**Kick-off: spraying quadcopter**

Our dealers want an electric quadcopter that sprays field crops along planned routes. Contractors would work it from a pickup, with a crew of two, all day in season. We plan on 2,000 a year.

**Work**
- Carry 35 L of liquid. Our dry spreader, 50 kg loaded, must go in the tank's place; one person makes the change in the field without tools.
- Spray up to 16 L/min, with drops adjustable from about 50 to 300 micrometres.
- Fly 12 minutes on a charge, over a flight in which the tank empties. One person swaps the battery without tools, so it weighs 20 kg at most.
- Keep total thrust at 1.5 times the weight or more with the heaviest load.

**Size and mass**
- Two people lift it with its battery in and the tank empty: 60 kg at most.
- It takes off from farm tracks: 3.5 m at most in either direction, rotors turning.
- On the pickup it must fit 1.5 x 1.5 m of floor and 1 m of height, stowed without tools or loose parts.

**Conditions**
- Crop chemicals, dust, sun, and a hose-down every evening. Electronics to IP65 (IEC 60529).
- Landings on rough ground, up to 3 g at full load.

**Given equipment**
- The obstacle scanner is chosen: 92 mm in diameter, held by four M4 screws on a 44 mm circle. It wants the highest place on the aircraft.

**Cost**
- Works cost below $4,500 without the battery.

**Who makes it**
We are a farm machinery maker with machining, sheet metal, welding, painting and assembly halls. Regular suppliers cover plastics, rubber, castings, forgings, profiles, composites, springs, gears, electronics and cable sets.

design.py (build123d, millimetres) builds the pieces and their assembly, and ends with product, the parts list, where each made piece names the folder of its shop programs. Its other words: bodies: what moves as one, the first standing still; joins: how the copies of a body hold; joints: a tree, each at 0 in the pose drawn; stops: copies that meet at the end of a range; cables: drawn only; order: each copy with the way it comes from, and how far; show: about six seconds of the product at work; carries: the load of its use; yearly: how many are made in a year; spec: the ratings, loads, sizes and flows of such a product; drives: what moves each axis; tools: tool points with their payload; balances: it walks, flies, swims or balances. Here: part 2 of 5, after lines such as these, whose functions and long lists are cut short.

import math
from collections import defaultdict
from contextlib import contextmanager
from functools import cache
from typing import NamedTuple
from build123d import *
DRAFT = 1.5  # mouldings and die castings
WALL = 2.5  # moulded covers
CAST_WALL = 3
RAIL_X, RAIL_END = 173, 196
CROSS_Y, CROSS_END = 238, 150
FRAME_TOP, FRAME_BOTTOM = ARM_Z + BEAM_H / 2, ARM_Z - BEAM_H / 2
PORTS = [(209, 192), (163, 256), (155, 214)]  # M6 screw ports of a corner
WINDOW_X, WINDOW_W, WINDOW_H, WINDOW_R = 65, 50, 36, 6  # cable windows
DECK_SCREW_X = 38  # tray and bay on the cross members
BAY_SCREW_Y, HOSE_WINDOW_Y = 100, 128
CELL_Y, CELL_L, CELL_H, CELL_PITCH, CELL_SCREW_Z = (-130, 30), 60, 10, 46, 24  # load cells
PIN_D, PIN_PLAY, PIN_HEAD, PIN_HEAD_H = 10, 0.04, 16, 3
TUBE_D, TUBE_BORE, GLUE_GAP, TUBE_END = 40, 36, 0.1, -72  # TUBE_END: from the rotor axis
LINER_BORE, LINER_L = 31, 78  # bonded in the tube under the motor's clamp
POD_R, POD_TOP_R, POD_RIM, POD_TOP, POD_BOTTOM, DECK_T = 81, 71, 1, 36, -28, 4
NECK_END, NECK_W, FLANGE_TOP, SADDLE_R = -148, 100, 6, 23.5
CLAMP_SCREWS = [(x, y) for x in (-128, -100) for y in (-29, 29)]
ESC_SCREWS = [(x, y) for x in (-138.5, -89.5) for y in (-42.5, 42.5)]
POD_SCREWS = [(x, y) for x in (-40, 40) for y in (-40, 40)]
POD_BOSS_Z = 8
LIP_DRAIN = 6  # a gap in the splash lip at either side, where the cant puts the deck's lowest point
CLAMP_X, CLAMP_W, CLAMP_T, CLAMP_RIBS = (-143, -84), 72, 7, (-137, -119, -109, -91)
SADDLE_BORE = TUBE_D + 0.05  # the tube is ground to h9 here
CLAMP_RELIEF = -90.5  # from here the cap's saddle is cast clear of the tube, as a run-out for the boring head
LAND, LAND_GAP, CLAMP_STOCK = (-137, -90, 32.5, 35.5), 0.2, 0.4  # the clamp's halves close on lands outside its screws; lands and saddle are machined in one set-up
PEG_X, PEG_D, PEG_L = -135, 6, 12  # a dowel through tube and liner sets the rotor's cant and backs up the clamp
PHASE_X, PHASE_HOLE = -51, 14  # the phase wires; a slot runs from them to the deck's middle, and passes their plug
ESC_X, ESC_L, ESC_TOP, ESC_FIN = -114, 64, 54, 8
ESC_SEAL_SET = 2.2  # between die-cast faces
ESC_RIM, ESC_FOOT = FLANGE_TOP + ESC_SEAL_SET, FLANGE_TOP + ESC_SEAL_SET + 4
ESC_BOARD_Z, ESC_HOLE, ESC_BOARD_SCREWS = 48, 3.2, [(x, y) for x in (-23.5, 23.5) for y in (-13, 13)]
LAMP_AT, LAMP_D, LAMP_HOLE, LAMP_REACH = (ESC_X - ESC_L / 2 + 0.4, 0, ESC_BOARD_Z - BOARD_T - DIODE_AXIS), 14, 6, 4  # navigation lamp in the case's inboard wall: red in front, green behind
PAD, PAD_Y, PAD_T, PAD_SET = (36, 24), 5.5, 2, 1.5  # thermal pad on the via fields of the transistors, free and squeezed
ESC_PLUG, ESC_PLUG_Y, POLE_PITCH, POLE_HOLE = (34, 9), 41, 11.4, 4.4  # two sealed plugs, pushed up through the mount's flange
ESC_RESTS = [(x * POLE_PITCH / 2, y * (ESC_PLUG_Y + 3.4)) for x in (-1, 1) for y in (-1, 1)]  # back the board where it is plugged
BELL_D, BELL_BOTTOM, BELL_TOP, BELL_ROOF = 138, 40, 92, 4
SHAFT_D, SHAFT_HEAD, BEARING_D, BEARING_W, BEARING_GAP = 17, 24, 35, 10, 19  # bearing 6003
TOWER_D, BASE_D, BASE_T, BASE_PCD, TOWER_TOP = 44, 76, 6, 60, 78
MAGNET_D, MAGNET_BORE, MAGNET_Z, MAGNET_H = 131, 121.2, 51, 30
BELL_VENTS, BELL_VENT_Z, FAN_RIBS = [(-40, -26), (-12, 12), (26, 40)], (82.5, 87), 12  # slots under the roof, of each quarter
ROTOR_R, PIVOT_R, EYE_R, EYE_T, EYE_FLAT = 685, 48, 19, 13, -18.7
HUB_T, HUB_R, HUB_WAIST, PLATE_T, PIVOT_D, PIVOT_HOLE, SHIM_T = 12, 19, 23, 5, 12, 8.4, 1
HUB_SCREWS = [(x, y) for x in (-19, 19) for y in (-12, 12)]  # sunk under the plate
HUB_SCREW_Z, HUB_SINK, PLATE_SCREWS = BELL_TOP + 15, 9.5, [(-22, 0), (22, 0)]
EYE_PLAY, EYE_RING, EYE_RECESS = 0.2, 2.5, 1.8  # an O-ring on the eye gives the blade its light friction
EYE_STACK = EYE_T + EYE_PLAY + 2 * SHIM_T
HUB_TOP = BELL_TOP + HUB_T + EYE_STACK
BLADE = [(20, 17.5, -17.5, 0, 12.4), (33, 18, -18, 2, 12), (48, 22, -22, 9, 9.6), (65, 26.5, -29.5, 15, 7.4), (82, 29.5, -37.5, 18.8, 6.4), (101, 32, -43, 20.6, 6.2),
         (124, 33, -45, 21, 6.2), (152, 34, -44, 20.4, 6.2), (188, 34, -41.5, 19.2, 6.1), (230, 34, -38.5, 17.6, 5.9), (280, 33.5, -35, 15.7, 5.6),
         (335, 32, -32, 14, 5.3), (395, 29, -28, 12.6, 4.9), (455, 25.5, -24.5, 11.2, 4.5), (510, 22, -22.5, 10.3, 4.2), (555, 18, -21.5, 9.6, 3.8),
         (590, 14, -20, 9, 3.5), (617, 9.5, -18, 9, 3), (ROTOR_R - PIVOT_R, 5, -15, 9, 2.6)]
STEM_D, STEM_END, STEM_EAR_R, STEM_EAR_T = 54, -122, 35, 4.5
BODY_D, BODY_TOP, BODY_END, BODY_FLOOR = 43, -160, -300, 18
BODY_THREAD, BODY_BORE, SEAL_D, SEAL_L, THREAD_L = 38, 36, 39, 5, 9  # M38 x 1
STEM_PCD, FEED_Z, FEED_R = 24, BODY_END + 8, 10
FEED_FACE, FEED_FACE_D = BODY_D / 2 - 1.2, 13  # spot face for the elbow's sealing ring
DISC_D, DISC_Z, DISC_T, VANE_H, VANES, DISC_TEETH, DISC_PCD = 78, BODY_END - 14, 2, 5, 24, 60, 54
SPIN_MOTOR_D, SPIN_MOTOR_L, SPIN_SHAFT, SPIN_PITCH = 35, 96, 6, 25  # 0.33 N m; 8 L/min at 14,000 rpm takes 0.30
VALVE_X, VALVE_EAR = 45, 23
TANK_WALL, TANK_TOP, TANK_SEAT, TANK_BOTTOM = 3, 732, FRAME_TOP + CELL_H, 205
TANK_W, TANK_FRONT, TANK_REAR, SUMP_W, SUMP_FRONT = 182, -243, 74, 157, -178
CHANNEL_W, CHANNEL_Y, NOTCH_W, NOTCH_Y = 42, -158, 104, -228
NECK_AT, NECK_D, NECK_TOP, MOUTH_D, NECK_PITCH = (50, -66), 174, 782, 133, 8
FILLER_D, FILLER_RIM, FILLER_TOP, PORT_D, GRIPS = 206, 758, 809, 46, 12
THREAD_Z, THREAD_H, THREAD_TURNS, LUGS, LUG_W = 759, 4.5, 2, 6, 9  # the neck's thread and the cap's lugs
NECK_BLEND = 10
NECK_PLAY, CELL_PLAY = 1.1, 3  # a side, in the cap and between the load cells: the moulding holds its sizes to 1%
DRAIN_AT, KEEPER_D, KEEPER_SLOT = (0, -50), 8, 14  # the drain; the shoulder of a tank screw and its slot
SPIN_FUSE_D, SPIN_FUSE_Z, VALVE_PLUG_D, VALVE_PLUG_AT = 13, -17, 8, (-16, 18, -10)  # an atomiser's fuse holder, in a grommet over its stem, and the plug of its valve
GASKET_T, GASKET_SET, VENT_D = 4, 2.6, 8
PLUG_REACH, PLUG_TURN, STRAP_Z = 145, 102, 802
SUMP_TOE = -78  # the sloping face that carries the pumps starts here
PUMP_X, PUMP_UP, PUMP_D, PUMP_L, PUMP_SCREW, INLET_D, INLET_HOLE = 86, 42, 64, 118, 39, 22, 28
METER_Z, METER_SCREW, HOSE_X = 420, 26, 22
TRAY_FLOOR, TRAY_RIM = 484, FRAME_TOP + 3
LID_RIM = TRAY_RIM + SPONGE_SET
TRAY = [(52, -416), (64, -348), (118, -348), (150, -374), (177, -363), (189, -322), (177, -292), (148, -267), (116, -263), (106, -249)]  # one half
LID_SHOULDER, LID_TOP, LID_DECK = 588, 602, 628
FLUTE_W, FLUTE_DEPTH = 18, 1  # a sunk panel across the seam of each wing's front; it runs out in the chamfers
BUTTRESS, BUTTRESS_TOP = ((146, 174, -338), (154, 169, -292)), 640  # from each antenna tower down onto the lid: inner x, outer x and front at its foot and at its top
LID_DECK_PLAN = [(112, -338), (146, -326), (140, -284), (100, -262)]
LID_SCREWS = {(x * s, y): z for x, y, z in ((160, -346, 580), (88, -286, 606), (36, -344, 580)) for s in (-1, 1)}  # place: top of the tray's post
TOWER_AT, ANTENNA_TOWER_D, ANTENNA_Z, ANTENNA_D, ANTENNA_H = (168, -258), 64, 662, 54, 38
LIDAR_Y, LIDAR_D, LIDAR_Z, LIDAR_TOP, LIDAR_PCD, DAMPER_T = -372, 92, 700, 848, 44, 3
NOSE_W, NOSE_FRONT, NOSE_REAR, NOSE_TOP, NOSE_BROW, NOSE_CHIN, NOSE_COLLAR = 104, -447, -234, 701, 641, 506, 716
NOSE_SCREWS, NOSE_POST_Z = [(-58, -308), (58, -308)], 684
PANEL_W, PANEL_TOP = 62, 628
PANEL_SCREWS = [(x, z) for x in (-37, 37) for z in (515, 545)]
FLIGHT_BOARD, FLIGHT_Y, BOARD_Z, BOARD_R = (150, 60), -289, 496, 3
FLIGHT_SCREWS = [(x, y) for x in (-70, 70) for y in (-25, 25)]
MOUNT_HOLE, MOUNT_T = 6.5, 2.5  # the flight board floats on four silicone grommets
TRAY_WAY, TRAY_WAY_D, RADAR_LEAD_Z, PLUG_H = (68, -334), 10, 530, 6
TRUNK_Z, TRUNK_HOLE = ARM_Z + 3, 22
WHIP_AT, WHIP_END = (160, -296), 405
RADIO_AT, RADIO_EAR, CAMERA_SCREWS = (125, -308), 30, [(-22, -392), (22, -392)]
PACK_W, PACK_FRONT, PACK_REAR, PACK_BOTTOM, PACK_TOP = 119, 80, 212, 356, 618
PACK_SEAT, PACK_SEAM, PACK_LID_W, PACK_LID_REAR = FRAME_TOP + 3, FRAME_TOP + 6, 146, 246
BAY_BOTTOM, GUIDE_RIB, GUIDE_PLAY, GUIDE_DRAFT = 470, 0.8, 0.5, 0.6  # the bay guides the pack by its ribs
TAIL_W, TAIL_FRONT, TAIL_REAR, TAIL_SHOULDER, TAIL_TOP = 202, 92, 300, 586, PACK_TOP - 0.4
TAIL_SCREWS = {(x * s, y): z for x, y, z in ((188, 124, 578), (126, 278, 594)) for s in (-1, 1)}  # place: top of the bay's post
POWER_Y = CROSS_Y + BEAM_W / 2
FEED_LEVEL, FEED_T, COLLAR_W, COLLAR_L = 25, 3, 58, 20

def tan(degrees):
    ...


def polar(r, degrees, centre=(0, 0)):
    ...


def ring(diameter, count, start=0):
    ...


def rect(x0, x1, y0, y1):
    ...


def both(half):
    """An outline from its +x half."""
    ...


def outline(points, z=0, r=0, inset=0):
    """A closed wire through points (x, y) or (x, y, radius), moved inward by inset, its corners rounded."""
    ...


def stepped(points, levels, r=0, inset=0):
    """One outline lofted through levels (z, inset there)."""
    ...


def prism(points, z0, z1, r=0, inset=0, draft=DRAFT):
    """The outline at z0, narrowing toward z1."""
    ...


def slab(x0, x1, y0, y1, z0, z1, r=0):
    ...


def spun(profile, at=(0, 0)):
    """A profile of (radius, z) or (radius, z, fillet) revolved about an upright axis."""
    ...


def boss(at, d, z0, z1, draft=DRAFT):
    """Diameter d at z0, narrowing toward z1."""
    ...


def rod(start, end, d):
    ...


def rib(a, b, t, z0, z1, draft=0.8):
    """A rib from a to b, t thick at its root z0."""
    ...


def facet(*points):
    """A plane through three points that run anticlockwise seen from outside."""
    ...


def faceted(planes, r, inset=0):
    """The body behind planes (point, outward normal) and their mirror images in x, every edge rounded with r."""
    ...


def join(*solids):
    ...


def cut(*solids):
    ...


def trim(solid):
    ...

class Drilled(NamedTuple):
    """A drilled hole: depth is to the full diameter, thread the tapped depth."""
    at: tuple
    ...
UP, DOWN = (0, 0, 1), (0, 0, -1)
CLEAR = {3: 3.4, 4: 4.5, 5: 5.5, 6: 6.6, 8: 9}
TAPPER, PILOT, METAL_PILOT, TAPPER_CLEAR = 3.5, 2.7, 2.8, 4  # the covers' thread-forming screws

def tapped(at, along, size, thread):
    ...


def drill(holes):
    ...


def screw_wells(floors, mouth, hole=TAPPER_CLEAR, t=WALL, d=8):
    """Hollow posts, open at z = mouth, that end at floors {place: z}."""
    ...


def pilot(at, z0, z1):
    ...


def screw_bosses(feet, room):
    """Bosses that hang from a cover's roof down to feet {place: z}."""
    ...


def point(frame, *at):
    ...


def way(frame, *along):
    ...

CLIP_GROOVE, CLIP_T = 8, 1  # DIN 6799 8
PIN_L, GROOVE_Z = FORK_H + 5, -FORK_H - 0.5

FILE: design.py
def make_hinge_pin():
    r = (PIN_D - PIN_PLAY) / 2
    with BuildPart() as pin:
        join(spun([(0, PIN_HEAD_H), (PIN_HEAD / 2, PIN_HEAD_H, 1), (PIN_HEAD / 2, 0), (r, 0), (r, GROOVE_Z), (CLIP_GROOVE / 2, GROOVE_Z), (CLIP_GROOVE / 2, GROOVE_Z - CLIP_T - 0.05),
                   (r, GROOVE_Z - CLIP_T - 0.05), (r, 1 - PIN_L), (r - 0.6, -PIN_L), (0, -PIN_L)]))
    return pin.part


# ---------------------------------------------------------------- motor pod

DECK_Z = POD_TOP - DECK_T
BASE_SCREWS, PEG_TOP = ring(BASE_PCD, 4, 45), LINER_BORE / 2 + PEG_L
MOUNT_HOLES = [*(tapped((*at, POD_RIM), UP, 5, 17) for at in CLAMP_SCREWS), *(tapped((*at, POD_BOSS_Z), UP, 4, 13) for at in POD_SCREWS),
               *(tapped((*at, POD_RIM), UP, 3, 8) for at in ESC_SCREWS), *(Drilled((*at, DECK_Z), UP, CLEAR[6], 5) for at in BASE_SCREWS),
               Drilled((PEG_X, 0, PEG_TOP), DOWN, PEG_D - 0.2, PEG_L, ream=PEG_D - 0.02, sink=PEG_D + 0.8)]


def plug_plan(x, y):
    return rect(x - ESC_PLUG[0] / 2, x + ESC_PLUG[0] / 2, y - ESC_PLUG[1] / 2, y + ESC_PLUG[1] / 2)


def pod_dome(inset=0):
    top, below = POD_TOP - inset * DECK_T / CAST_WALL, bool(inset)
    return spun([(0, POD_RIM - below), (POD_R - inset, POD_RIM - below), (POD_R - 0.5 - inset, 12, 8), (POD_TOP_R - inset, top, 2), (0, top)])


def saddle(x0, x1, side):
    """Half a pipe round the arm tube, still solid, above (1) or below (-1) the clamp's gap."""
    return rod((x0 - 1, 0, 0), (x1 + 1, 0, 0), 2 * SADDLE_R) & prism(rect(x0, x1, -30, 30), side * POD_RIM, side * 30)


def lands(side, stock=0):
    """On the face of the mount (1) or the cap (-1)."""
    x0, x1, y0, y1 = LAND
    return [slab(x0, x1, s * y0, s * y1, side * (POD_RIM + 1), side * (LAND_GAP / 2 - stock), 1) for s in (-1, 1)]


def machine_clamp(side):
    """Bores the saddle and skims the lands."""
    cut(rod((NECK_END - 1, 0, 0), (-60, 0, 0), SADDLE_BORE), slab(NECK_END, -60, -CLAMP_W / 2, CLAMP_W / 2, side * LAND_GAP / 2, -side))


def phase_slot(end):
    return [(PHASE_X - PHASE_HOLE / 2, -PHASE_HOLE / 2, 6), (end, -PHASE_HOLE / 2, 1), (end, PHASE_HOLE / 2, 1), (PHASE_X - PHASE_HOLE / 2, PHASE_HOLE / 2, 6)]


@cache
def mount_outside():
    with BuildPart() as mount:
        join(pod_dome(), stepped(rect(NECK_END, -40, -NECK_W / 2, NECK_W / 2), [(POD_RIM, 0), (FLANGE_TOP - 2.1, 0), (FLANGE_TOP, 0.3)], r=6), saddle(NECK_END + 0.5, -50, 1))
        join(*(boss(at, 12, POD_RIM + 1, 16) for at in CLAMP_SCREWS), boss((PEG_X, 0), 2 * PEG_D + 0.4, TUBE_D / 2 + 0.5, PEG_TOP), *lands(1, CLAMP_STOCK))
        join(*(rib((ESC_X + ESC_L / 2 + 0.6, y), (-60, y), 4, POD_RIM + 1, 30, 1) for y in (-13, 0, 13)))
        join(spun([(BASE_D / 2 + 0.1, POD_TOP - 1), (BASE_D / 2 + 3, POD_TOP - 1), (BASE_D / 2 + 2.8, POD_TOP + 2.5), (BASE_D / 2 + 0.3, POD_TOP + 2.5)]))  # pilot of the motor base
        join(spun([(60.2, POD_TOP - 1), (62.8, POD_TOP - 1), (62.4, POD_TOP + 7), (60.6, POD_TOP + 7)]))  # splash lip; the cooling air comes in over it
        cut(*(prism(rect(-LIP_DRAIN / 2, LIP_DRAIN / 2, s * 58, s * 65), POD_TOP, POD_TOP + 8, draft=-DRAFT) for s in (-1, 1)))
        join(*(boss(at, 5.6, FLANGE_TOP - 1, ESC_RIM) for at in ESC_SCREWS))  # the controller case stops on them
        cut(*(prism(plug_plan(ESC_X, s * ESC_PLUG_Y), FLANGE_TOP + 1, 0, r=2, draft=-2) for s in (-1, 1)))
        cut(boss((0, 0), 30, POD_TOP + 1, DECK_Z - 1), prism(phase_slot(0), POD_TOP + 3, DECK_Z - 1, inset=-0.15))
    return mount.part


@cache
def mount_casting():
    with BuildPart() as mount:
        add(mount_outside())
        cut(pod_dome(CAST_WALL), rod((NECK_END - 1, 0, 0), (-60, 0, 0), TUBE_D - 2 * CLAMP_STOCK))
        join(*(boss(at, 10.5, DECK_Z + 1, POD_BOSS_Z) for at in POD_SCREWS))
        join(*(rib(polar(19, a), polar(POD_R, a), 3, DECK_Z + 1, 22) & pod_dome(1) for a in (0, 90, 270)))
        join(*(rib((-19, 12 * s), (-POD_R, 22.5 * s), 5, DECK_Z + 1, 6) & pod_dome(1) for s in (-1, 1)))  # carry the thrust into the clamp
        cut(*(boss(at, 3.1, POD_BOSS_Z - 1, POD_BOSS_Z + 10) for at in POD_SCREWS), *(boss(at, 4, 0, 17, 1) for at in CLAMP_SCREWS))
    return mount.part


def make_motor_mount():
    with BuildPart() as mount:
        add(mount_casting())
        machine_clamp(1)
        drill(MOUNT_HOLES)
    return mount.part


@cache
def clamp_casting():
    foot = -POD_RIM - CLAMP_T
    gussets = Plane.YZ * prism(both([(34.5, foot + 1), (34.5, foot - 1), (12, 0.5 - SADDLE_R)]), NECK_END, -60, draft=0)
    with BuildPart() as cap:
        join(prism(rect(*CLAMP_X, -CLAMP_W / 2, CLAMP_W / 2), -POD_RIM, foot, r=6), saddle(CLAMP_X[0] + 0.5, CLAMP_X[1] - 0.5, -1))
        fillet([e for e in cap.edges(Select.NEW).filter_by(Axis.X) if e.center().Z < foot + 0.1], 2)
        join(*(rib((x, -CLAMP_W / 2), (x, CLAMP_W / 2), 4, foot + 1, -SADDLE_R - 1, 1.5) & gussets for x in CLAMP_RIBS), *lands(-1, CLAMP_STOCK))
        cut(*(boss(at, CLEAR[5], 0, foot - 3, -1.5) for at in CLAMP_SCREWS), rod((NECK_END, 0, 0), (-60, 0, 0), TUBE_D - 2 * CLAMP_STOCK))
        cut(rod((CLAMP_RELIEF, 0, 0), (-60, 0, 0), TUBE_D + 2 * CLAMP_STOCK))
    return cap.part


def make_clamp_cap():
    """Its screws are tightened to 3 N m: the lands close, the tube is gripped with 3.5 kN a side, and the cap bends to about 70 MPa."""
    with BuildPart() as cap:
        add(clamp_casting())
        machine_clamp(-1)
    return cap.part


LINER = (LINER_BORE, TUBE_BORE - 2 * GLUE_GAP, LINER_L)
LINER_HOLES = [Drilled((0, TUBE_BORE / 2, PEG_X - TUBE_END + LINER_L), (0, -1, 0), PEG_D + 0.1, 5)]


def make_tube_liner():
    with BuildPart() as liner:
        add(bush(*LINER))
        drill(LINER_HOLES)
    return liner.part


ESC_PLAN = rect(ESC_X - ESC_L / 2, ESC_X + ESC_L / 2, -NECK_W / 2, NECK_W / 2)
PAD_PLAN = rect(-PAD[0] / 2, PAD[0] / 2, -PAD_Y - PAD[1] / 2, -PAD_Y + PAD[1] / 2)  # the board lies face down
ESC_ROOM = [(ESC_X + x, *rest) for x, *rest in both([(19.2, -47.5), (19.2, -37.3, 5), (29.5, -37.3), (29.5, 37.3), (19.2, 37.3, 5), (19.2, 47.5)])]
ESC_HOLES = [*(Drilled((*at, ESC_RIM), UP, CLEAR[3], 5) for at in ESC_SCREWS), *(tapped((ESC_X + x, y, ESC_BOARD_Z), UP, 3, 6) for x, y in ESC_BOARD_SCREWS),
             Drilled(LAMP_AT, (1, 0, 0), LAMP_HOLE, 4.5)]


@cache
def esc_outside():
    with BuildPart() as case:
        join(stepped(ESC_PLAN, [(ESC_RIM, 0), (ESC_RIM + 2, 0), (ESC_TOP - 1, 0.8), (ESC_TOP, 1.6)], r=7.5))
        for y in range(-42, 43, 7):
            half = 26 if abs(y) < 40 else 18
            join(rib((ESC_X - half, y), (ESC_X + half, y), 2.6, ESC_TOP - 1, ESC_TOP + ESC_FIN, 3))
        cut(*(boss(at, 6.2, ESC_FOOT, ESC_TOP + 1, -0.8) for at in ESC_SCREWS))
        join(*(boss((ESC_X + x, y), 8, ESC_TOP - 1, ESC_TOP + ESC_FIN + 1, 2) for x, y in ESC_BOARD_SCREWS))
    return case.part


@cache
def esc_casting():
    roof = ESC_TOP - CAST_WALL
    with BuildPart() as case:
        add(esc_outside())
        cut(prism(ESC_ROOM, ESC_RIM - 1, roof, r=2.5, draft=0.9), rod((NECK_END - 1, 0, 0), (-70, 0, 0), 2 * (SADDLE_R + ESC_SEAL_SET)))
        join(*(boss((ESC_X + x, y), 7, roof + 1, ESC_BOARD_Z) for x, y in ESC_BOARD_SCREWS))
        join(*(boss((ESC_X + x, y), 3, roof + 1, ESC_BOARD_Z, 3) for x, y in ESC_RESTS))
        join(prism([(ESC_X + x, y) for x, y in PAD_PLAN], roof + 1, ESC_BOARD_Z + PAD_SET, r=2, inset=-0.3, draft=5))  # presses the thermal pad
    return case.part


def make_controller_case():
    with BuildPart() as case:
        add(esc_casting())
        drill(ESC_HOLES)
    return case.part


STEM_SCREWS = [polar(STEM_EAR_R, a) for a in (90, 180, 270)]
VALVE_SCREWS = [(VALVE_X, -VALVE_EAR), (VALVE_X, VALVE_EAR)]
POD_DRAINS = [(-135, 0), (-62, 0), (0, -56), (0, 56)]
REAR_POD_HOLES = [*(Drilled((*at, POD_BOTTOM), UP, PILOT, 12) for at in STEM_SCREWS + VALVE_SCREWS),
                  Drilled((0, 0, POD_BOTTOM), UP, SPIN_FUSE_D + 1, 4), Drilled((VALVE_X, 0, POD_BOTTOM), UP, 20, 4)]


def pod_bowl(inset=0):
    top, floor = POD_RIM + bool(inset), POD_BOTTOM + inset
    with BuildPart() as bowl:
        join(spun([(0, top), (POD_R - inset, top), (POD_R - 0.5 - inset, -8, 12 - inset), (70 - inset * 0.6, floor, 8 - inset), (0, floor)]))
        join(stepped(rect(NECK_END, -30, -NECK_W / 2, NECK_W / 2), [(top, 0), (-14, 0.4), (floor + 1, 0.4 + (13 - inset) * 0.3)], r=9, inset=inset))
    return bowl.part


def tube_notch(more=0):
    return [rod((NECK_END - 1, 0, 0), (NECK_END + 8, 0, 0), TUBE_D + 1 + 2 * more), prism(rect(NECK_END - 1, NECK_END + 8, -20.4 - more, 20.4 + more), -1.5, 2, draft=-3)]


def make_front_pod_cover():
    with BuildPart() as cover:
        add(pod_bowl())
        cut(pod_bowl(WALL), *tube_notch())
        join(*(boss(at, 7, POD_BOTTOM + 1, POD_BOTTOM + 11) for at in STEM_SCREWS + VALVE_SCREWS))
        join(*(rib(a, b, 2, POD_BOTTOM + 1, POD_BOTTOM + 10.5) for a in STEM_SCREWS for b in POD_SCREWS if math.dist(a, b) < 45))
        cut(*(boss(at, 4, POD_BOTTOM - 1, POD_BOTTOM + WALL + 1.5, -1.5) for at in POD_DRAINS))
        screw_wells(dict.fromkeys(POD_SCREWS, POD_BOSS_Z), POD_BOTTOM, CLEAR[4], 3, 10)
        cut(*(boss(at, 2.4, POD_BOTTOM + 12, POD_BOTTOM + 2, 0.6) for at in STEM_SCREWS + VALVE_SCREWS))
    return cover.part


def make_rear_pod_cover():
    """The front cover, drilled for the atomiser."""
    with BuildPart() as cover:
        add(make_front_pod_cover())
        drill(REAR_POD_HOLES)
    return cover.part


# ---------------------------------------------------------------- motor

BEARING_Z = (POD_TOP, POD_TOP + BEARING_W + BEARING_GAP)
BEARING_TOP, BASE_TOP, LIP_D = BEARING_Z[1] + BEARING_W, POD_TOP + BASE_T, 30
SEAT_D = BEARING_D - 0.012  # M7
BASE_HOLES = [Drilled((*at, POD_TOP), UP, CLEAR[6], BASE_T + 1) for at in BASE_SCREWS]


def base_casting():
    with BuildPart() as base:
        join(spun([(BEARING_D / 2 - 0.4, POD_TOP - 0.5), (BASE_D / 2 + 0.6, POD_TOP - 0.5), (BASE_D / 2 + 0.4, BASE_TOP + 0.5), (TOWER_D / 2 + 1.1, BASE_TOP + 0.5),
                   (TOWER_D / 2 + 0.4, TOWER_TOP), (LIP_D / 2, TOWER_TOP), (LIP_D / 2, BEARING_TOP - 0.5), (BEARING_D / 2 - 1.3, BEARING_TOP - 0.5)]))
    return base.part


def make_motor_base():
    with BuildPart() as base:
        join(spun([(SEAT_D / 2 + 0.5, POD_TOP), (BASE_D / 2, POD_TOP), (BASE_D / 2, BASE_TOP), (TOWER_D / 2, BASE_TOP), (TOWER_D / 2, TOWER_TOP - 1), (TOWER_D / 2 - 1, TOWER_TOP),
                   (LIP_D / 2, TOWER_TOP), (LIP_D / 2, BEARING_TOP), (SEAT_D / 2, BEARING_TOP), (SEAT_D / 2, POD_TOP + 0.5)]))
        drill(BASE_HOLES)
    return base.part


BELL_BOSS_D, BELL_BOSS_Z, MAGNET_TOP, RIM_D, RIM_H = 26, 81, MAGNET_Z + MAGNET_H, BELL_D - 0.4, 5
BELL_BORE = SHAFT_D - 0.03  # pressed on the shaft
BELL_HOLES = [tapped((*at, BELL_TOP), DOWN, 5, BELL_TOP - BELL_BOSS_Z + 2) for at in HUB_SCREWS]


def bell_vents(reach=0):
    """The slots of the quarter toward +x, each through the wall and its fillet."""
    return [Plane.YZ * prism(rect(*span, *BELL_VENT_Z), math.sqrt(60.5 ** 2 - max(map(abs, span)) ** 2) if span[0] * span[1] > 0 else 59, BELL_D / 2 + 2 + reach, r=1.5, draft=-1) for span in BELL_VENTS]


@cache
def bell_casting():
    roof = BELL_TOP - BELL_ROOF
    with BuildPart() as bell:
        join(spun([(MAGNET_D / 2 - 0.3, BELL_BOTTOM), (BELL_D / 2 + 0.3, BELL_BOTTOM), (BELL_D / 2 - 0.6, BELL_TOP, 3), (SHAFT_D / 2 - 0.4, BELL_TOP), (SHAFT_D / 2 - 0.8, BEARING_TOP - 0.5),
                   (10.8, BEARING_TOP - 0.5), (11, BELL_BOSS_Z - 2), (BELL_BOSS_D / 2, BELL_BOSS_Z), (BELL_BOSS_D / 2 + 0.3, roof, 1.5), (MAGNET_D / 2 - 2.4, roof, 1.5),
                   (MAGNET_D / 2 - 2.2, MAGNET_TOP - 0.5), (MAGNET_D / 2 - 1.1, MAGNET_TOP - 0.5)]))
        join(*(boss(at, 11, roof + 1, BELL_BOSS_Z) for at in HUB_SCREWS))
        join(*(rib(polar(12, a), polar(MAGNET_D / 2 - 1, a), 2.5, roof + 1, roof - 3, 2) for a in range(15, 360, 360 // FAN_RIBS)))  # they draw air up through the stator and throw it out of the slots
        cut(*(Rot(0, 0, a) * vent for a in range(0, 360, 90) for vent in bell_vents()))
        cut(*(boss(at, 3.9, BELL_TOP + 1, BELL_BOSS_Z - 1, 1) for at in HUB_SCREWS))
    return bell.part


def make_motor_bell():  # balanced with its magnets and hub, and the blades are paired by moment
    with BuildPart() as bell:
        add(bell_casting())
        cut(spun([(0, BELL_BOTTOM - 1), (MAGNET_D / 2 + 1.5, BELL_BOTTOM - 1), (MAGNET_D / 2, BELL_BOTTOM + 0.5), (MAGNET_D / 2, MAGNET_TOP), (MAGNET_D / 2 - 4, MAGNET_TOP),
                  (MAGNET_D / 2 - 4, BEARING_TOP), (BELL_BORE / 2, BEARING_TOP), (BELL_BORE / 2, BELL_TOP + 1), (0, BELL_TOP + 1)]))
        cut(spun(rect(RIM_D / 2, BELL_D, BELL_BOTTOM - 1, BELL_BOTTOM + RIM_H)))  # the rim runs true
        drill(BELL_HOLES)
    return bell.part


SHAFT_END, SHAFT_TOP, SHAFT_FIT = POD_TOP + 0.5, BELL_TOP + 3, 0.005  # k5
SHAFT_HOLE = tapped((0, 0, SHAFT_END), UP, 8, 18)


def make_motor_shaft():
    r = (SHAFT_D + SHAFT_FIT) / 2
    with BuildPart() as shaft:
        join(spun([(0, SHAFT_END), (r - 0.5, SHAFT_END), (r, SHAFT_END + 0.5), (r, BELL_TOP), (SHAFT_HEAD / 2, BELL_TOP), (SHAFT_HEAD / 2, SHAFT_TOP - 0.5), (SHAFT_HEAD / 2 - 0.5, SHAFT_TOP), (0, SHAFT_TOP)]))
        drill([SHAFT_HOLE])
    return shaft.part


# bore, outside, length
INNER_SPACER, OUTER_SPACER, BLADE_BUSH = (17.2, 22, BEARING_GAP), (31, 34.8, BEARING_GAP), (8.2, PIVOT_D - 0.2, EYE_STACK)


def bush(bore, outside, length, edge=0.3):
    with BuildPart() as sleeve:
        with BuildSketch():
            Circle(outside / 2)
            Circle(bore / 2, mode=Mode.SUBTRACT)
        extrude(amount=length)
        if edge:
            chamfer(sleeve.edges().filter_by(GeomType.CIRCLE).group_by(SortBy.RADIUS)[-1], edge)
    return sleeve.part


def make_inner_spacer():
    return bush(*INNER_SPACER)


def make_outer_spacer():
    return bush(*OUTER_SPACER)


def make_blade_bush():
    return bush(*BLADE_BUSH)


# ---------------------------------------------------------------- propeller

HUB_END, POST_X = PIVOT_R + HUB_R, PIVOT_R - EYE_R - 0.05
HUB = both([(26, -HUB_WAIST, 10), (36, -HUB_R, 10), (HUB_END, -HUB_R, HUB_R - 1), (HUB_END, HUB_R, HUB_R - 1), (36, HUB_R, 10), (26, HUB_WAIST, 10)])
POST = rect(-POST_X, POST_X, -20, 20)
PIVOTS = [(-PIVOT_R, 0), (PIVOT_R, 0)]
POST_R, POST_POCKET, POST_POCKET_R, POST_POCKET_D, PILOT_DEPTH = 2, rect(-12, 12, -12, 12), 7, 20, 3.5
PLATE_HOLES = [tapped((*at, HUB_TOP), DOWN, 5, 13) for at in PLATE_SCREWS]


def make_propeller_hub():
    with BuildPart() as hub:
        with BuildSketch(Plane.XY.offset(BELL_TOP)):
            add(Face(outline(HUB)))
        extrude(amount=HUB_T)
        join(prism(POST, BELL_TOP + HUB_T, HUB_TOP, r=POST_R, draft=0))
        cut(prism(POST_POCKET, HUB_TOP, HUB_TOP - POST_POCKET_D, r=POST_POCKET_R, draft=0))
        cut(boss((0, 0), SHAFT_HEAD + 0.1, BELL_TOP, BELL_TOP + PILOT_DEPTH, 0), boss((0, 0), SHAFT_HEAD + 1.1, BELL_TOP, BELL_TOP + 1, 45))  # pilot and its lead-in
        cut(*(boss(at, HUB_SINK, HUB_SCREW_Z, HUB_TOP, 0) for at in HUB_SCREWS))
        drill(PLATE_HOLES)
        with Locations(*HUB_SCREWS):
            Cylinder(CLEAR[5] / 2, 400, mode=Mode.SUBTRACT)
        with Locations(*PIVOTS):
            Cylinder(4, 400, mode=Mode.SUBTRACT)  # M8
    return hub.part


def make_hub_plate():
    with BuildPart() as plate:
        with BuildSketch():
            add(Face(outline(HUB)))
            with Locations(*PLATE_SCREWS):
                Circle(CLEAR[5] / 2, mode=Mode.SUBTRACT)
            with Locations(*PIVOTS):
                Circle(PIVOT_HOLE / 2, mode=Mode.SUBTRACT)
        extrude(amount=PLATE_T)
    return plate.part


def camber_line(row, share):
    """y and z of a blade section's middle, share of the chord behind the leading edge."""
    _, lead, trail, pitch, _ = row
    y = lead + (trail - lead) * share
    return y, y * tan(pitch) + (lead - trail) * min(pitch, 9) / 45 * share * (1 - share)


def airfoil(row, hand):
    points = []
    for k in range(-8, 9):
        share = 1 - math.cos(k * math.pi / 16)
        y, z = camber_line(row, share)
        half = 1.3 * (row[4] - 0.6) * math.sqrt(share) * (1 - share) + 0.5 * math.sqrt(share)
        points.append(Vector(row[0], hand * y, z + math.copysign(half, k)))
    return Wire([Edge.make_spline(points, parameters=list(range(len(points)))), Edge.make_line(points[-1], points[0])])


SHANK_FROM = 26.3
SHANK_GROOVES = [(-8.5, SHANK_FROM, 62, -0.4), (-2.4, SHANK_FROM, 70, 1.6), (3.6, SHANK_FROM, 76, 2.6), (9.6, SHANK_FROM, 76, 3), (15, 34, 66, 3.2)]  # y, from, to, floor


def blade(hand):
    """Along x from its pivot; hand 1 turns anticlockwise. The root bears 32 MPa at the rated thrust and 47 at the peak."""
    root = [(-EYE_R, -EYE_R, EYE_R - 0.1), (27, -EYE_R, 2), (27, EYE_R, 2), (-EYE_R, EYE_R, EYE_R - 0.1)]
    with BuildPart() as wing:
        join(Solid.make_loft([airfoil(row, hand) for row in BLADE]))
        join(stepped(root, [(-EYE_T / 2, 0.2), (0, 0), (EYE_T / 2, 0.2)]))
        cut(spun([(0, -8), (PIVOT_D / 2 + 0.1, -8), (PIVOT_D / 2, 0), (PIVOT_D / 2 + 0.1, 8), (0, 8)]))
        for s in (-1, 1):  # the eye is cored from both faces, the shank from below
            cut(prism(root, 8 * s, 2 * s, inset=3.2, draft=2) - boss((0, 0), 20, 2 * s, 8 * s, 2) - [rib((0, y), (28, y), 3.2, 2 * s, 8 * s, 2) for y in (-5.5, 5.5)])
            cut(prism(rect(-EYE_R - 2, EYE_FLAT, -6, 6), 0, 8 * s, draft=-0.6))  # gate flat
        cut(*(prism(rect(start, end, hand * y - 1, hand * y + 1), floor, -10, r=0.9, draft=-1.5) for y, start, end, floor in SHANK_GROOVES))
        cut(boss((0, 0), 21, EYE_T / 2 - EYE_RECESS, 8, -2))
    return wing.part


def make_ccw_blade():
    return blade(1)


def make_cw_blade():
    return blade(-1)

# ---------------------------------------------------------------- atomiser

CAP_SCREWS = ring(STEM_PCD, 3, 60)
STEM_FLOOR = STEM_END + 3


def make_atomiser_stem():
    with BuildPart() as stem:
        join(boss((0, 0), STEM_D, POD_BOTTOM, STEM_END, 1.8))
        for a in (90, 180, 270):
            add(Rot(0, 0, a) * prism([(20, -14), (STEM_EAR_R + 7, -7, 5), (STEM_EAR_R + 7, 7, 5), (20, 14)], POD_BOTTOM, POD_BOTTOM - STEM_EAR_T))
            gusset = Plane.XZ * prism([(22, POD_BOTTOM - 1), (STEM_EAR_R + 5, POD_BOTTOM - 1), (STEM_EAR_R + 5, POD_BOTTOM - STEM_EAR_T - 0.5), (22, POD_BOTTOM - 24)], -9, 9, draft=0)
            add([Rot(0, 0, a) * (gusset & rib((20, y), (45, y), 2.4, POD_BOTTOM, POD_BOTTOM - 25)) for y in (-5.4, 5.4)])
        cut(boss((0, 0), STEM_D - 6, POD_BOTTOM + 1, STEM_FLOOR, 1.8))
        with Locations(*STEM_SCREWS):
            Cylinder(TAPPER_CLEAR / 2, 80, mode=Mode.SUBTRACT)
        cut(*(boss(at, CLEAR[4], STEM_END - 1, STEM_FLOOR, 0) for at in CAP_SCREWS), boss((0, 0), LEAD_HOLE + 4, STEM_END - 1, STEM_FLOOR, 0))
    return stem.part


SPIGOT_END, SEAL_Z, SEAL_W, SEAL_ROOT = BODY_TOP - SEAL_L - THREAD_L, BODY_TOP - 2.5, 2, 36.6  # O-ring 36 x 1.5
CAP_BORE, CAP_ROOF, LEAD_HOLE, SHAFT_WAY = 30, STEM_END - 14, 12, 8  # the motor's plug passes the lead's hole
CAP_GROOVES = (SEAL_Z - SEAL_W / 2, BODY_TOP - SEAL_L - SEAL_W)  # for the O-ring, and the thread's relief
CAP_HOLES = [tapped((*at, STEM_END), DOWN, 4, 9) for at in CAP_SCREWS]


def make_atomiser_cap():
    r, s, t = BODY_D / 2, SEAL_D / 2, BODY_THREAD / 2
    with BuildPart() as cap:
        join(spun([(LEAD_HOLE / 2, STEM_END), (r - 0.5, STEM_END), (r, STEM_END - 0.5), (r, BODY_TOP + 0.5), (r - 0.5, BODY_TOP), (s, BODY_TOP), (s, BODY_TOP - SEAL_L), (t, BODY_TOP - SEAL_L),
                   (t, SPIGOT_END + 0.7), (t - 0.7, SPIGOT_END), (CAP_BORE / 2, SPIGOT_END), (CAP_BORE / 2, CAP_ROOF), (LEAD_HOLE / 2, CAP_ROOF)]))
        cut(*(spun(rect(SEAL_ROOT / 2, r, z, z + SEAL_W)) for z in CAP_GROOVES))
        drill(CAP_HOLES)
    return cap.part


MOTOR_SEAT, BODY_THREAD_END = BODY_END + BODY_FLOOR, SPIGOT_END - 2
SPIN_SCREWS = [(0, -SPIN_PITCH / 2), (0, SPIN_PITCH / 2)]
BODY_HOLES = [*(Drilled((*at, BODY_END), UP, CLEAR[3], BODY_FLOOR + 1) for at in SPIN_SCREWS),
              Drilled((FEED_R, 0, BODY_END), UP, 6, FEED_Z - BODY_END + 2), tapped((FEED_FACE, 0, FEED_Z), (-1, 0, 0), 8, 8)]  # the liquid's way


def make_atomiser_body():
    r, s, t = BODY_D / 2, SEAL_D / 2 + 0.05, BODY_THREAD / 2
    with BuildPart() as body:
        join(spun([(SHAFT_WAY / 2, BODY_END), (r - 1, BODY_END), (r, BODY_END + 1), (r, BODY_TOP - 0.5), (r - 0.5, BODY_TOP), (s + 0.45, BODY_TOP), (s, BODY_TOP - 1), (s, BODY_TOP - SEAL_L - 0.5),
                   (t, BODY_TOP - SEAL_L - 1), (t, BODY_THREAD_END), (BODY_BORE / 2, BODY_THREAD_END), (BODY_BORE / 2, MOTOR_SEAT), (SHAFT_WAY / 2, MOTOR_SEAT)]))
        cut(rod((FEED_FACE, 0, FEED_Z), (r + 1, 0, FEED_Z), FEED_FACE_D))
        drill(BODY_HOLES)
    return body.part


DISC_TOP = DISC_Z + DISC_T
VANE_TOP, DISC_SCREWS, DISC_HUB_TOP = DISC_TOP + VANE_H, ring(DISC_PCD, 3), DISC_TOP + 6


def shaft_flat(z0, z1, play=0):
    return boss((0, 0), SPIN_SHAFT + play, z0, z1, 0) - slab(2.4 + play / 2, 5, -5, 5, z0, z1)


def make_atomiser_disc():
    with BuildPart() as disc:
        join(boss((0, 0), DISC_D - 8, DISC_Z, DISC_TOP), boss((0, 0), 11, DISC_Z + 1, DISC_HUB_TOP))
        with BuildSketch(Plane.XY.offset(DISC_TOP)) as vane:
            with BuildLine():
                ThreePointArc(polar(15, -22), polar(24, -12), polar(33, 6))
                Line(polar(33, 6), polar(33, 9))
                ThreePointArc(polar(33, 9), polar(24, -8), polar(15, -17))
                Line(polar(15, -17), polar(15, -22))
            make_face()
        one = extrude(vane.sketch, VANE_H, taper=1, mode=Mode.PRIVATE)
        with PolarLocations(0, VANES):
            add(one)
        join(*(boss(at, 6.5, DISC_Z + 1, VANE_TOP) for at in DISC_SCREWS))
        cut(*(boss(at, 1.8, VANE_TOP + 1, DISC_Z - 1, 0.5) for at in DISC_SCREWS), shaft_flat(DISC_Z - 1, DISC_HUB_TOP + 1, 0.1))
    return disc.part


def tooth_gaps(more=0):
    r = DISC_D / 2
    gap = prism([(r - 4, -0.7), (r + 1, -1), (r + 1, 1), (r - 4, 0.7)], DISC_TOP - 1, DISC_TOP + 1.6 + more, inset=-more, draft=3)
    return [Rot(0, 0, 360 * k / DISC_TEETH) * gap for k in range(DISC_TEETH)]


def make_disc_cover():
    """The upper half of the disc, with the toothed rim that the drops leave."""
    top, r = VANE_TOP + DISC_T, DISC_D / 2
    with BuildPart() as cover:
        join(spun([(16, top), (16, VANE_TOP), (r - 4.5, VANE_TOP), (r - 1.6, DISC_TOP), (r, DISC_TOP), (r - 3.2, top, 2)]))
        cut(*tooth_gaps())
        with Locations(*DISC_SCREWS):
            Cylinder(1.25, 700, mode=Mode.SUBTRACT)
    return cover.part


# ---------------------------------------------------------------- tank

SLOPE = Plane((0, SUMP_TOE, TANK_BOTTOM), (1, 0, 0), (0, -1, -1))  # z out of the sloping face, y up it
SHOULDERS = [((TANK_W, 0, 0), (1, 0, 0)), ((0, TANK_REAR, 0), (0, 1, 0)), ((0, TANK_FRONT, 0), (0, -1, 0)), ((126, TANK_FRONT, 0), (1, -1, 0)),
             ((0, 0, TANK_TOP), UP), ((0, -90, TANK_TOP), (0, -1, 8)), ((0, 0, 500), DOWN)]
SUMP = [((SUMP_W, 0, 0), (1, 0, 0)), ((0, SUMP_FRONT, 0), (0, -1, 0)), ((0, TANK_REAR - 10, 0), (0, 1, 0)), ((0, 0, TANK_BOTTOM), DOWN), ((0, 0, 640), UP),
        ((116, SUMP_FRONT, 0), (1, -0.7, 0)), ((SUMP_W, 0, 0), (1, 0.55, 0)), (tuple(SLOPE.origin), tuple(SLOPE.z_dir)),
        ((0, -20, TANK_BOTTOM), (0, 2, -1)), ((SUMP_W, 0, 250), (1.5, 0, -1))]


def pump_frame(sx):
    return SLOPE.location * Pos(sx * PUMP_X, PUMP_UP, 0)


NUT_HOLE = 7  # closed rivet nuts M5
METER_SCREWS = [(0, METER_Z - METER_SCREW), (0, METER_Z + METER_SCREW)]
TANK_HOLES = [*(Drilled(point(pump_frame(sx), x, 0, 0), way(pump_frame(sx), *DOWN), d, 5) for sx in (-1, 1) for x, d in ((0, INLET_HOLE), (-PUMP_SCREW, NUT_HOLE), (PUMP_SCREW, NUT_HOLE))),
              *(Drilled((x, CHANNEL_Y, z), (0, 1, 0), NUT_HOLE, 5) for x, z in METER_SCREWS), Drilled((*DRAIN_AT, TANK_BOTTOM), UP, INLET_HOLE, 5),
              *(Drilled((sx * TANK_W, y, FRAME_TOP + CELL_SCREW_Z), (-sx, 0, 0), NUT_HOLE, 5) for sx in (-1, 1) for y in CELL_Y)]


def recess(half, floor, z0, z1, draft, inset):
    """A hollow in the tank's front, its floor at y = floor."""
    hollow = Plane.XZ * prism(rect(-half, half, z0, z1), -floor - inset, 260, r=14, inset=-inset * (1 / math.cos(math.radians(draft)) - tan(draft)), draft=-draft)
    return hollow.fillet(6 + inset, hollow.faces().sort_by(Axis.Y)[-1].edges())


@cache
def tank_body(inset=0):
    with BuildPart() as shoulders:
        join(faceted(SHOULDERS, 22, inset))
        split(bisect_by=Plane.XY.offset(TANK_SEAT + inset))
        fillet(shoulders.edges().group_by(Axis.Z)[0], 6.5 - inset)
    with BuildPart() as body:
        join(shoulders.part, faceted(SUMP, 16, inset))
        fillet(body.faces().filter_by(Plane.XY).sort_by_distance((0, 0, TANK_SEAT))[0].inner_wires()[0].edges(), 3 + inset)
        join(spun([(0, 700), (NECK_D / 2 - inset, 700), (NECK_D / 2 - inset, NECK_TOP - inset, 3.5 - inset), (0, NECK_TOP - inset)], NECK_AT))
        fillet([e for e in body.edges(Select.NEW) if e.center().Z < TANK_TOP + 1], NECK_BLEND + inset)
        cut(recess(CHANNEL_W, CHANNEL_Y, 150, 540, 8, inset))  # the hoses' channel
        cut(recess(NOTCH_W, NOTCH_Y, 540, 800, 15, inset))  # the nose tucks in here, and the tank lifts out past it
    return body.part


@cache
def tank_outside():
    r = NECK_D / 2
    bead = Face(Wire.make_polygon([(r - 0.6, 0, -2.4), (r + THREAD_H, 0, -1), (r + THREAD_H, 0, 1), (r - 0.6, 0, 2.4)]))
    with BuildPart() as tank:
        add(tank_body())
        add(Pos(*NECK_AT, THREAD_Z) * Solid.sweep(bead, Wire([Edge.make_helix(NECK_PITCH, THREAD_TURNS * NECK_PITCH, r)]), is_frenet=True))
    return tank.part


def make_tank():
    with BuildPart() as tank:
        add(tank_outside())
        cut(tank_body(TANK_WALL), boss(NECK_AT, MOUTH_D, NECK_TOP - 10, NECK_TOP + 1, 0))
        drill(TANK_HOLES)
    return tank.part


SEAL_FACE, DOME_Z, PORT_OUTSIDE = NECK_TOP + GASKET_SET, NECK_TOP + 11, PORT_D + 8


LUG_TIP, SKIRT_R = NECK_D / 2 + NECK_PLAY, NECK_D / 2 + THREAD_H + NECK_PLAY
THREAD_LUGS = [(Rot(0, 0, a), THREAD_Z + NECK_PITCH * (1 + a / 360) - 2.1) for a in range(5, 360, 360 // LUGS)]  # place, top face


def lug_windows():
    """The mould reaches through them to the top of each lug."""
    return [turn * prism(rect(LUG_TIP - 0.6, SKIRT_R + 0.6, -LUG_W / 2 - 0.3, LUG_W / 2 + 0.3), z, STRAP_Z, draft=-0.6) for turn, z in THREAD_LUGS]


def make_tank_cap():
    r, n, p = FILLER_D / 2, SKIRT_R - 2.6, PORT_D / 2
    with BuildPart() as cap:
        join(spun([(r, FILLER_RIM), (r - 0.6, SEAL_FACE - 3, 6), (r - 8, SEAL_FACE + 3.2, 8), (n - 10, SEAL_FACE + 3.5, 20), (p + 4.3, DOME_Z + 3, 2), (p + 3.8, FILLER_TOP, 1), (p + 0.3, FILLER_TOP, 1),
                   (p, DOME_Z), (n - 10, SEAL_FACE), (n, SEAL_FACE), (n, NECK_TOP), (n + 2.6, NECK_TOP - 1), (n + 2.9, FILLER_RIM + 2), (n + 5.3, FILLER_RIM + 2), (n + 5.6, SEAL_FACE - 2), (r - 3.4, SEAL_FACE - 4.5, 3), (r - 3, FILLER_RIM)]))
        grip = Plane.XZ * prism([(62, SEAL_FACE + 6), (n - 9, SEAL_FACE + 2), (r - 8, SEAL_FACE + 1.5), (r - 2, SEAL_FACE - 4), (r - 1.5, FILLER_RIM), (r + 3.5, FILLER_RIM), (r + 3.5, FILLER_RIM + 2.5), (r + 2.8, SEAL_FACE + 1, 4), (r - 7, SEAL_FACE + 7, 6)], -3, 3, draft=0)
        grip &= prism(rect(50, 120, -2.2, 2.2), FILLER_RIM - 1, STRAP_Z, draft=1)
        with PolarLocations(0, GRIPS):
            add([grip, Rot(0, 0, 10) * grip])
        lug = Plane.XZ * prism([(p + 2, DOME_Z + 1.5), (58, SEAL_FACE + 6), (44, STRAP_Z), (p + 2, STRAP_Z)], -4, 4, draft=0) & prism(rect(10, 70, -2.4, 2.4), SEAL_FACE, STRAP_Z + 1, draft=2)
        with PolarLocations(0, 3, PLUG_TURN + 60):
            add(lug)
        join(*(turn * prism(rect(LUG_TIP, n + 4, -LUG_W / 2, LUG_W / 2), z, z - 2.6) for turn, z in THREAD_LUGS))
        cut(*lug_windows())
    return cap.part


def make_fill_plug():
    """Ring, strap and plug in one, standing open along +x."""
    with BuildPart() as plug:
        with BuildSketch():
            Circle(PORT_OUTSIDE / 2 + 4)
            with Locations((PLUG_REACH / 2, 0)):
                Rectangle(PLUG_REACH, 12)
            with Locations((PLUG_REACH, 0)):
                Circle(32)
            with Locations((PLUG_REACH + 30, 0)):
                Circle(8)  # finger tab
            Circle(PORT_OUTSIDE / 2 - 0.5, mode=Mode.SUBTRACT)
            with Locations((PLUG_REACH, 0)):
                Circle(VENT_D / 2, mode=Mode.SUBTRACT)  # for the vent
        extrude(amount=3)
        join(spun([(PORT_D / 2 - 3, 2), (PORT_D / 2 + 0.7, 2), (PORT_D / 2 + 0.3, 17), (PORT_D / 2 - 1, 20), (PORT_D / 2 - 2.6, 20)], (PLUG_REACH, 0)))
        join(spun([(28, 2), (31.6, 2), (31.2, 10), (28.3, 10)], (PLUG_REACH, 0)))
    return plug.part


GASKET = (158, NECK_D + 6)


def make_cap_gasket():
    return bush(*GASKET, GASKET_T, 0)


SIEVE_DEPTH, SIEVE_T = 60, 1.6


def make_fill_sieve():
    r = MOUTH_D / 2 - 0.3
    with BuildPart() as sieve:
        join(spun([(0, -SIEVE_DEPTH), (r - 6, -SIEVE_DEPTH, 4), (r, 0), (r + 6, 0), (r + 6, SIEVE_T), (r - SIEVE_T, SIEVE_T), (r - 6 - SIEVE_T, SIEVE_T - SIEVE_DEPTH, 2.4), (0, SIEVE_T - SIEVE_DEPTH)]))
        with BuildSketch(Plane.XY.offset(-SIEVE_DEPTH)):
            with PolarLocations(37, 30):
                SlotOverall(34, 1.6)
        extrude(amount=SIEVE_T, mode=Mode.SUBTRACT)
    return sieve.part


# ---------------------------------------------------------------- front housing and nose

TOWERS = [(s * TOWER_AT[0], TOWER_AT[1]) for s in (-1, 1)]
TRAY_PORTS = [(s * PORTS[1][0], -PORTS[1][1]) for s in (-1, 1)]
TRAY_SCREWS = [(s * DECK_SCREW_X, -CROSS_Y) for s in (-1, 1)]
RADIO_SCREWS = [(RADIO_AT[0] + s * RADIO_EAR, RADIO_AT[1]) for s in (-1, 1)]
FLIGHT_BOSSES = [(x, FLIGHT_Y + y) for x, y in FLIGHT_SCREWS]
BOARD_BOSSES = dict.fromkeys(FLIGHT_BOSSES, BOARD_Z - MOUNT_T) | dict.fromkeys(RADIO_SCREWS, BOARD_Z)
WHIPS, TRAY_WAYS = both([WHIP_AT]), both([TRAY_WAY])
PANEL_BACK = TRAY[0][1]
TRAY_FLUTE, LID_FLUTE = (TRAY_RIM, TRAY_FLOOR + 4, 1.2), (LID_RIM, LID_SHOULDER + 4, 0.7)
TRAY_HOLES = [*(Drilled((x, PANEL_BACK, z), (0, 1, 0), CLEAR[4], 6) for x, z in PANEL_SCREWS),
              *(Drilled((s * WINDOW_X, TRAY[-1][1], TRUNK_Z), (0, -1, 0), TRUNK_HOLE, 5) for s in (-1, 1)), Drilled((0, PANEL_BACK, RADAR_LEAD_Z), (0, 1, 0), 8, 6)]


def tray_body(inset=0):
    return stepped(both(TRAY), [(TRAY_RIM + bool(inset), 0), (TRAY_FLOOR + 8, 1.2), (TRAY_FLOOR + inset, 7 - inset)], r=7, inset=inset)


def flutes(rim, end, more, wall=0):
    """From the seam to z = end, where the side has drawn in by more; with the wall behind them."""
    a, b = (Vector(p) for p in TRAY[3:5])
    face = Plane((a + b) / 2, x_dir=b - a, z_dir=UP)
    flute = face * stepped(rect(-FLUTE_W / 2, FLUTE_W / 2, -6, FLUTE_DEPTH), [(rim, 0), (end, -more)], r=2, inset=-wall)
    return [flute, flute.mirror(Plane.YZ)]


def tray_moulding():
    with BuildPart() as tray:
        join(tray_body(), prism(rect(-112, 112, -252, -230), TRAY_RIM, FRAME_TOP, r=5), *(boss(at, ANTENNA_TOWER_D, TRAY_RIM, FRAME_TOP) for at in TOWERS))
        cut(tray_body(WALL) - flutes(*TRAY_FLUTE, WALL), *flutes(*TRAY_FLUTE))
        screw_wells(LID_SCREWS, TRAY_FLOOR)
        join(*(boss(at, 7, TRAY_FLOOR + 1, z) for at, z in BOARD_BOSSES.items()))
        cut(*(pilot(at, z + 1, TRAY_FLOOR + 2) for at, z in BOARD_BOSSES.items()))
        cut(*(boss(at, TAPPER_CLEAR, TRAY_RIM - 4, TRAY_RIM + 1, 0) for at in TRAY_SCREWS), *(boss(at, CLEAR[6], TRAY_RIM - 4, TRAY_RIM + 1, 0) for at in TRAY_PORTS))
        cut(*(boss(at, CLEAR[4], TRAY_FLOOR - 1, TRAY_FLOOR + 4, 0) for at in CAMERA_SCREWS), boss((0, CAMERA_SCREWS[0][1]), 10, TRAY_FLOOR - 1, TRAY_FLOOR + 4, 0))
        cut(*(boss(at, TRAY_WAY_D, TRAY_FLOOR - 1, TRAY_FLOOR + 4, 0) for at in TRAY_WAYS))  # leads of the load cells and the meter
        cut(*(boss(at, CLEAR[6], TRAY_FLOOR - 1, TRAY_FLOOR + WALL + 0.1, 0) for at in WHIPS))
    return tray.part


def make_housing_tray():
    with BuildPart() as tray:
        add(tray_moulding())
        drill(TRAY_HOLES)
    return tray.part


LIDAR_SCREWS = [(x, LIDAR_Y + y) for x, y in ring(LIDAR_PCD, 4, 45)]
ANTENNA_SCREWS = [(x + s * 14, y) for x, y in TOWERS for s in (-1, 1)]


@cache
def lid_body(inset=0):
    rim = LID_RIM - bool(inset)
    with BuildPart() as lid:
        join(stepped(both(TRAY), [(rim, 0), (LID_SHOULDER - inset / 2, 0.7), (LID_TOP - inset, 9 - inset / 2)], r=7, inset=inset))
        join(stepped(both(LID_DECK_PLAN), [(LID_TOP - 4, 0), (LID_DECK - inset, 11)], r=16, inset=inset))
        join(*(spun([(0, rim), (ANTENNA_TOWER_D / 2 - inset, rim), (ANTENNA_TOWER_D / 2 - 2 - inset, ANTENNA_Z - inset, 3.2 - inset), (0, ANTENNA_Z - inset)], at) for at in TOWERS))
        for s in (-1, 1):
            foot, top = (rect(s * x0, s * x1, front, TOWER_AT[1]) for x0, x1, front in BUTTRESS)
            join(Solid.make_loft([outline(foot, rim, 4, inset), outline(foot, LID_TOP - 2 - inset / 2, 4, inset + 0.6), outline(top, BUTTRESS_TOP - inset, 4, inset)], ruled=True))
        join(boss((0, LIDAR_Y), 80 - 2 * inset, LID_SHOULDER - 8, LIDAR_Z - inset))
        join(*(boss(at, 24 - 2 * inset, LID_TOP, NOSE_POST_Z - inset * 5, 4) for at in NOSE_SCREWS))
    return lid.part


@cache
def lid_outside():
    with BuildPart() as lid:
        add(lid_body())
        cut(*(pilot(at, NOSE_POST_Z + 1, NOSE_POST_Z - 11) for at in NOSE_SCREWS), *flutes(*LID_FLUTE))
    return lid.part


def make_housing_lid():
    with BuildPart() as lid:
        add(lid_outside())
        cut(lid_body(WALL) - flutes(*LID_FLUTE, WALL))
        screw_bosses(LID_SCREWS, lid_body(1))
        cut(*(boss(at, CLEAR[4], LIDAR_Z - 4, LIDAR_Z + 1, 0) for at in LIDAR_SCREWS), boss((0, LIDAR_Y), 16, LIDAR_Z - 4, LIDAR_Z + 1, 0))
        cut(*(boss(at, CLEAR[4], ANTENNA_Z - 4, ANTENNA_Z + 1, 0) for at in ANTENNA_SCREWS), *(boss(at, 8, ANTENNA_Z - 4, ANTENNA_Z + 1, 0) for at in TOWERS))
    return lid.part


DAMPER = (18, 70)


def make_lidar_damper():
    with BuildPart() as pad:
        with BuildSketch():
            Circle(DAMPER[1] / 2)
            Circle(DAMPER[0] / 2, mode=Mode.SUBTRACT)
            with PolarLocations(LIDAR_PCD / 2, 4, 45):
                Circle(CLEAR[4] / 2, mode=Mode.SUBTRACT)
        extrude(amount=DAMPER_T)
    return pad.part


NOSE_CHEEK = (61, NOSE_FRONT, NOSE_BROW), (64, -41, 1.5)
CHEEK_CHANNEL, CHEEK_CHANNEL_DEPTH = [(11, -140), (22, -140), (25, -75), (34, -55), (36, 20), (9, 20)], 0.8  # from the brow's corner: rearward, up
NOSE = [((0, 0, NOSE_TOP), UP), ((0, -335, NOSE_TOP), (0, -1, 3.6)), ((0, NOSE_FRONT, NOSE_BROW), (0, -2, 1)), ((0, NOSE_FRONT, NOSE_BROW), (0, -1, 0.02)),
        NOSE_CHEEK, ((NOSE_W, 0, NOSE_BROW), (1, 0, 0.03)), ((NOSE_W, -250, 660), (2, 0, 1)),
        facet(NOSE_CHEEK[0], (NOSE_W, -381, 618), (74, -300, NOSE_TOP)), ((0, -150, 0), (0, 1, 0)), ((0, 0, 450), DOWN)]
NOSE_SPINE = [((0, -330, NOSE_TOP + 8), (0, 1, 22)), ((44, 0, NOSE_TOP), (1, 0, 1)), ((50, 0, 0), (1, 0, 0)), ((0, LIDAR_Y, 0), (0, -1, 0)), ((0, -160, 0), (0, 1, 0)), ((0, 0, 660), DOWN)]
NOSE_SIDE = [(NOSE_REAR - 2, 740), (NOSE_REAR, 652), (-352, 636, 20), (-380, 606, 20), (-390, 545, 30), (-414, NOSE_CHIN, 6), (-470, NOSE_CHIN), (-470, 740)]  # y, z
NOSE_VENTS = [Plane((s * 72, -431, 600), UP, (s, 0, 0)) for s in (-1, 1)]


def nose_body(inset=0):
    corner, out = NOSE_CHEEK
    channel = Plane(corner, (-out[1], out[0], 0), out) * prism(CHEEK_CHANNEL, -CHEEK_CHANNEL_DEPTH - inset, 2, inset=-inset * 0.7, draft=-20)
    with BuildPart() as body:
        join(faceted(NOSE, 7, inset), faceted(NOSE_SPINE, 5, inset))
        cut(channel, channel.mirror(Plane.YZ))
        join(spun([(0, 660), (59 - inset, 660), (52.5 - inset, NOSE_COLLAR - inset, 3 - inset), (0, NOSE_COLLAR - inset)], (0, LIDAR_Y)))
    return body.part


@cache
def nose_outside(inset=0):
    with BuildPart() as nose:
        add(nose_body(inset))
        trim(prism(rect(-200, 200, -500, NOSE_REAR + 1), NOSE_CHIN, 740, inset=inset, draft=0.8))
    return nose.part


def make_nose_cover():
    with BuildPart() as nose:
        add(nose_outside())
        cut(nose_body(WALL), boss((0, LIDAR_Y), LIDAR_D + 4.6, NOSE_COLLAR - 4, NOSE_COLLAR + 1, 0))
        cut(Plane.YZ * prism([(-200, 651), *NOSE_SIDE[2:6], (-416, 490), (-200, 490)], -150, 150, draft=0))
        cut(prism(rect(-PANEL_W / 2 - 2, PANEL_W / 2 + 2, -460, -435), NOSE_CHIN - 1, PANEL_TOP + 0.5, draft=0.6))  # radar window
        join(*(boss(at, 14.4, NOSE_TOP - 1, NOSE_POST_Z) for at in NOSE_SCREWS))
        cut(*(boss(at, 10, NOSE_TOP + 1, NOSE_POST_Z + WALL) for at in NOSE_SCREWS), *(boss(at, TAPPER_CLEAR, NOSE_POST_Z - 1, NOSE_TOP, 0) for at in NOSE_SCREWS))
        cut(*nose_vents())
    return nose.part


def nose_vents(reach=0):
    """A slot in each cheek."""
    return [vent * prism(rect(-17, 17, -2.5, 2.5), -7, 7 + reach, r=2, draft=-2) for vent in NOSE_VENTS]


# ---------------------------------------------------------------- battery, bay and tail

TAIL_CORNER = [(TAIL_W, 242), (152, TAIL_REAR)]
PACK_PLAN = rect(-PACK_W, PACK_W, PACK_FRONT, PACK_REAR)
PACK_LID_PLAN = both([(PACK_LID_W, PACK_FRONT), (PACK_LID_W, 216), (118, PACK_LID_REAR)])
BAY_PORTS = [(s * x, y) for x, y in PORTS[1:] for s in (-1, 1)]
BAY_SCREWS = [(s * RAIL_X, BAY_SCREW_Y) for s in (-1, 1)]
SOCKET_SCREWS = [(s * DECK_SCREW_X, CROSS_Y) for s in (-1, 1)]
COLLAR_PLAN = rect(-COLLAR_W / 2, COLLAR_W / 2, POWER_Y, POWER_Y + COLLAR_L)
THROAT = GUIDE_RIB + GUIDE_PLAY


def make_battery_bay():
    with BuildPart() as bay:
        join(prism(both([(TAIL_W, TANK_REAR - 4), *TAIL_CORNER]), PACK_SEAT, FRAME_TOP, r=8, draft=0.6))
        join(prism(PACK_PLAN, PACK_SEAT - 1, BAY_BOTTOM, r=12, inset=-THROAT - WALL, draft=GUIDE_DRAFT))
        cut(prism(PACK_PLAN, PACK_SEAT + 1, BAY_BOTTOM - 1, r=12, inset=-THROAT, draft=GUIDE_DRAFT), prism(COLLAR_PLAN, FRAME_TOP - 1, PACK_SEAT + 1, r=2, draft=-0.6))
        join(*(rib((s * (PACK_W + 2.2), y), (s * 156, y), 2.4, FRAME_TOP + 1, FRAME_TOP - 14) for s in (-1, 1) for y in (104, 158)))
        screw_wells(TAIL_SCREWS, FRAME_TOP)
        holes = [(BAY_SCREWS + SOCKET_SCREWS, TAPPER_CLEAR), (BAY_PORTS, CLEAR[6])]
        cut(*(boss(at, d, FRAME_TOP - 1, PACK_SEAT + 1, 0) for spots, d in holes for at in spots))
    return bay.part
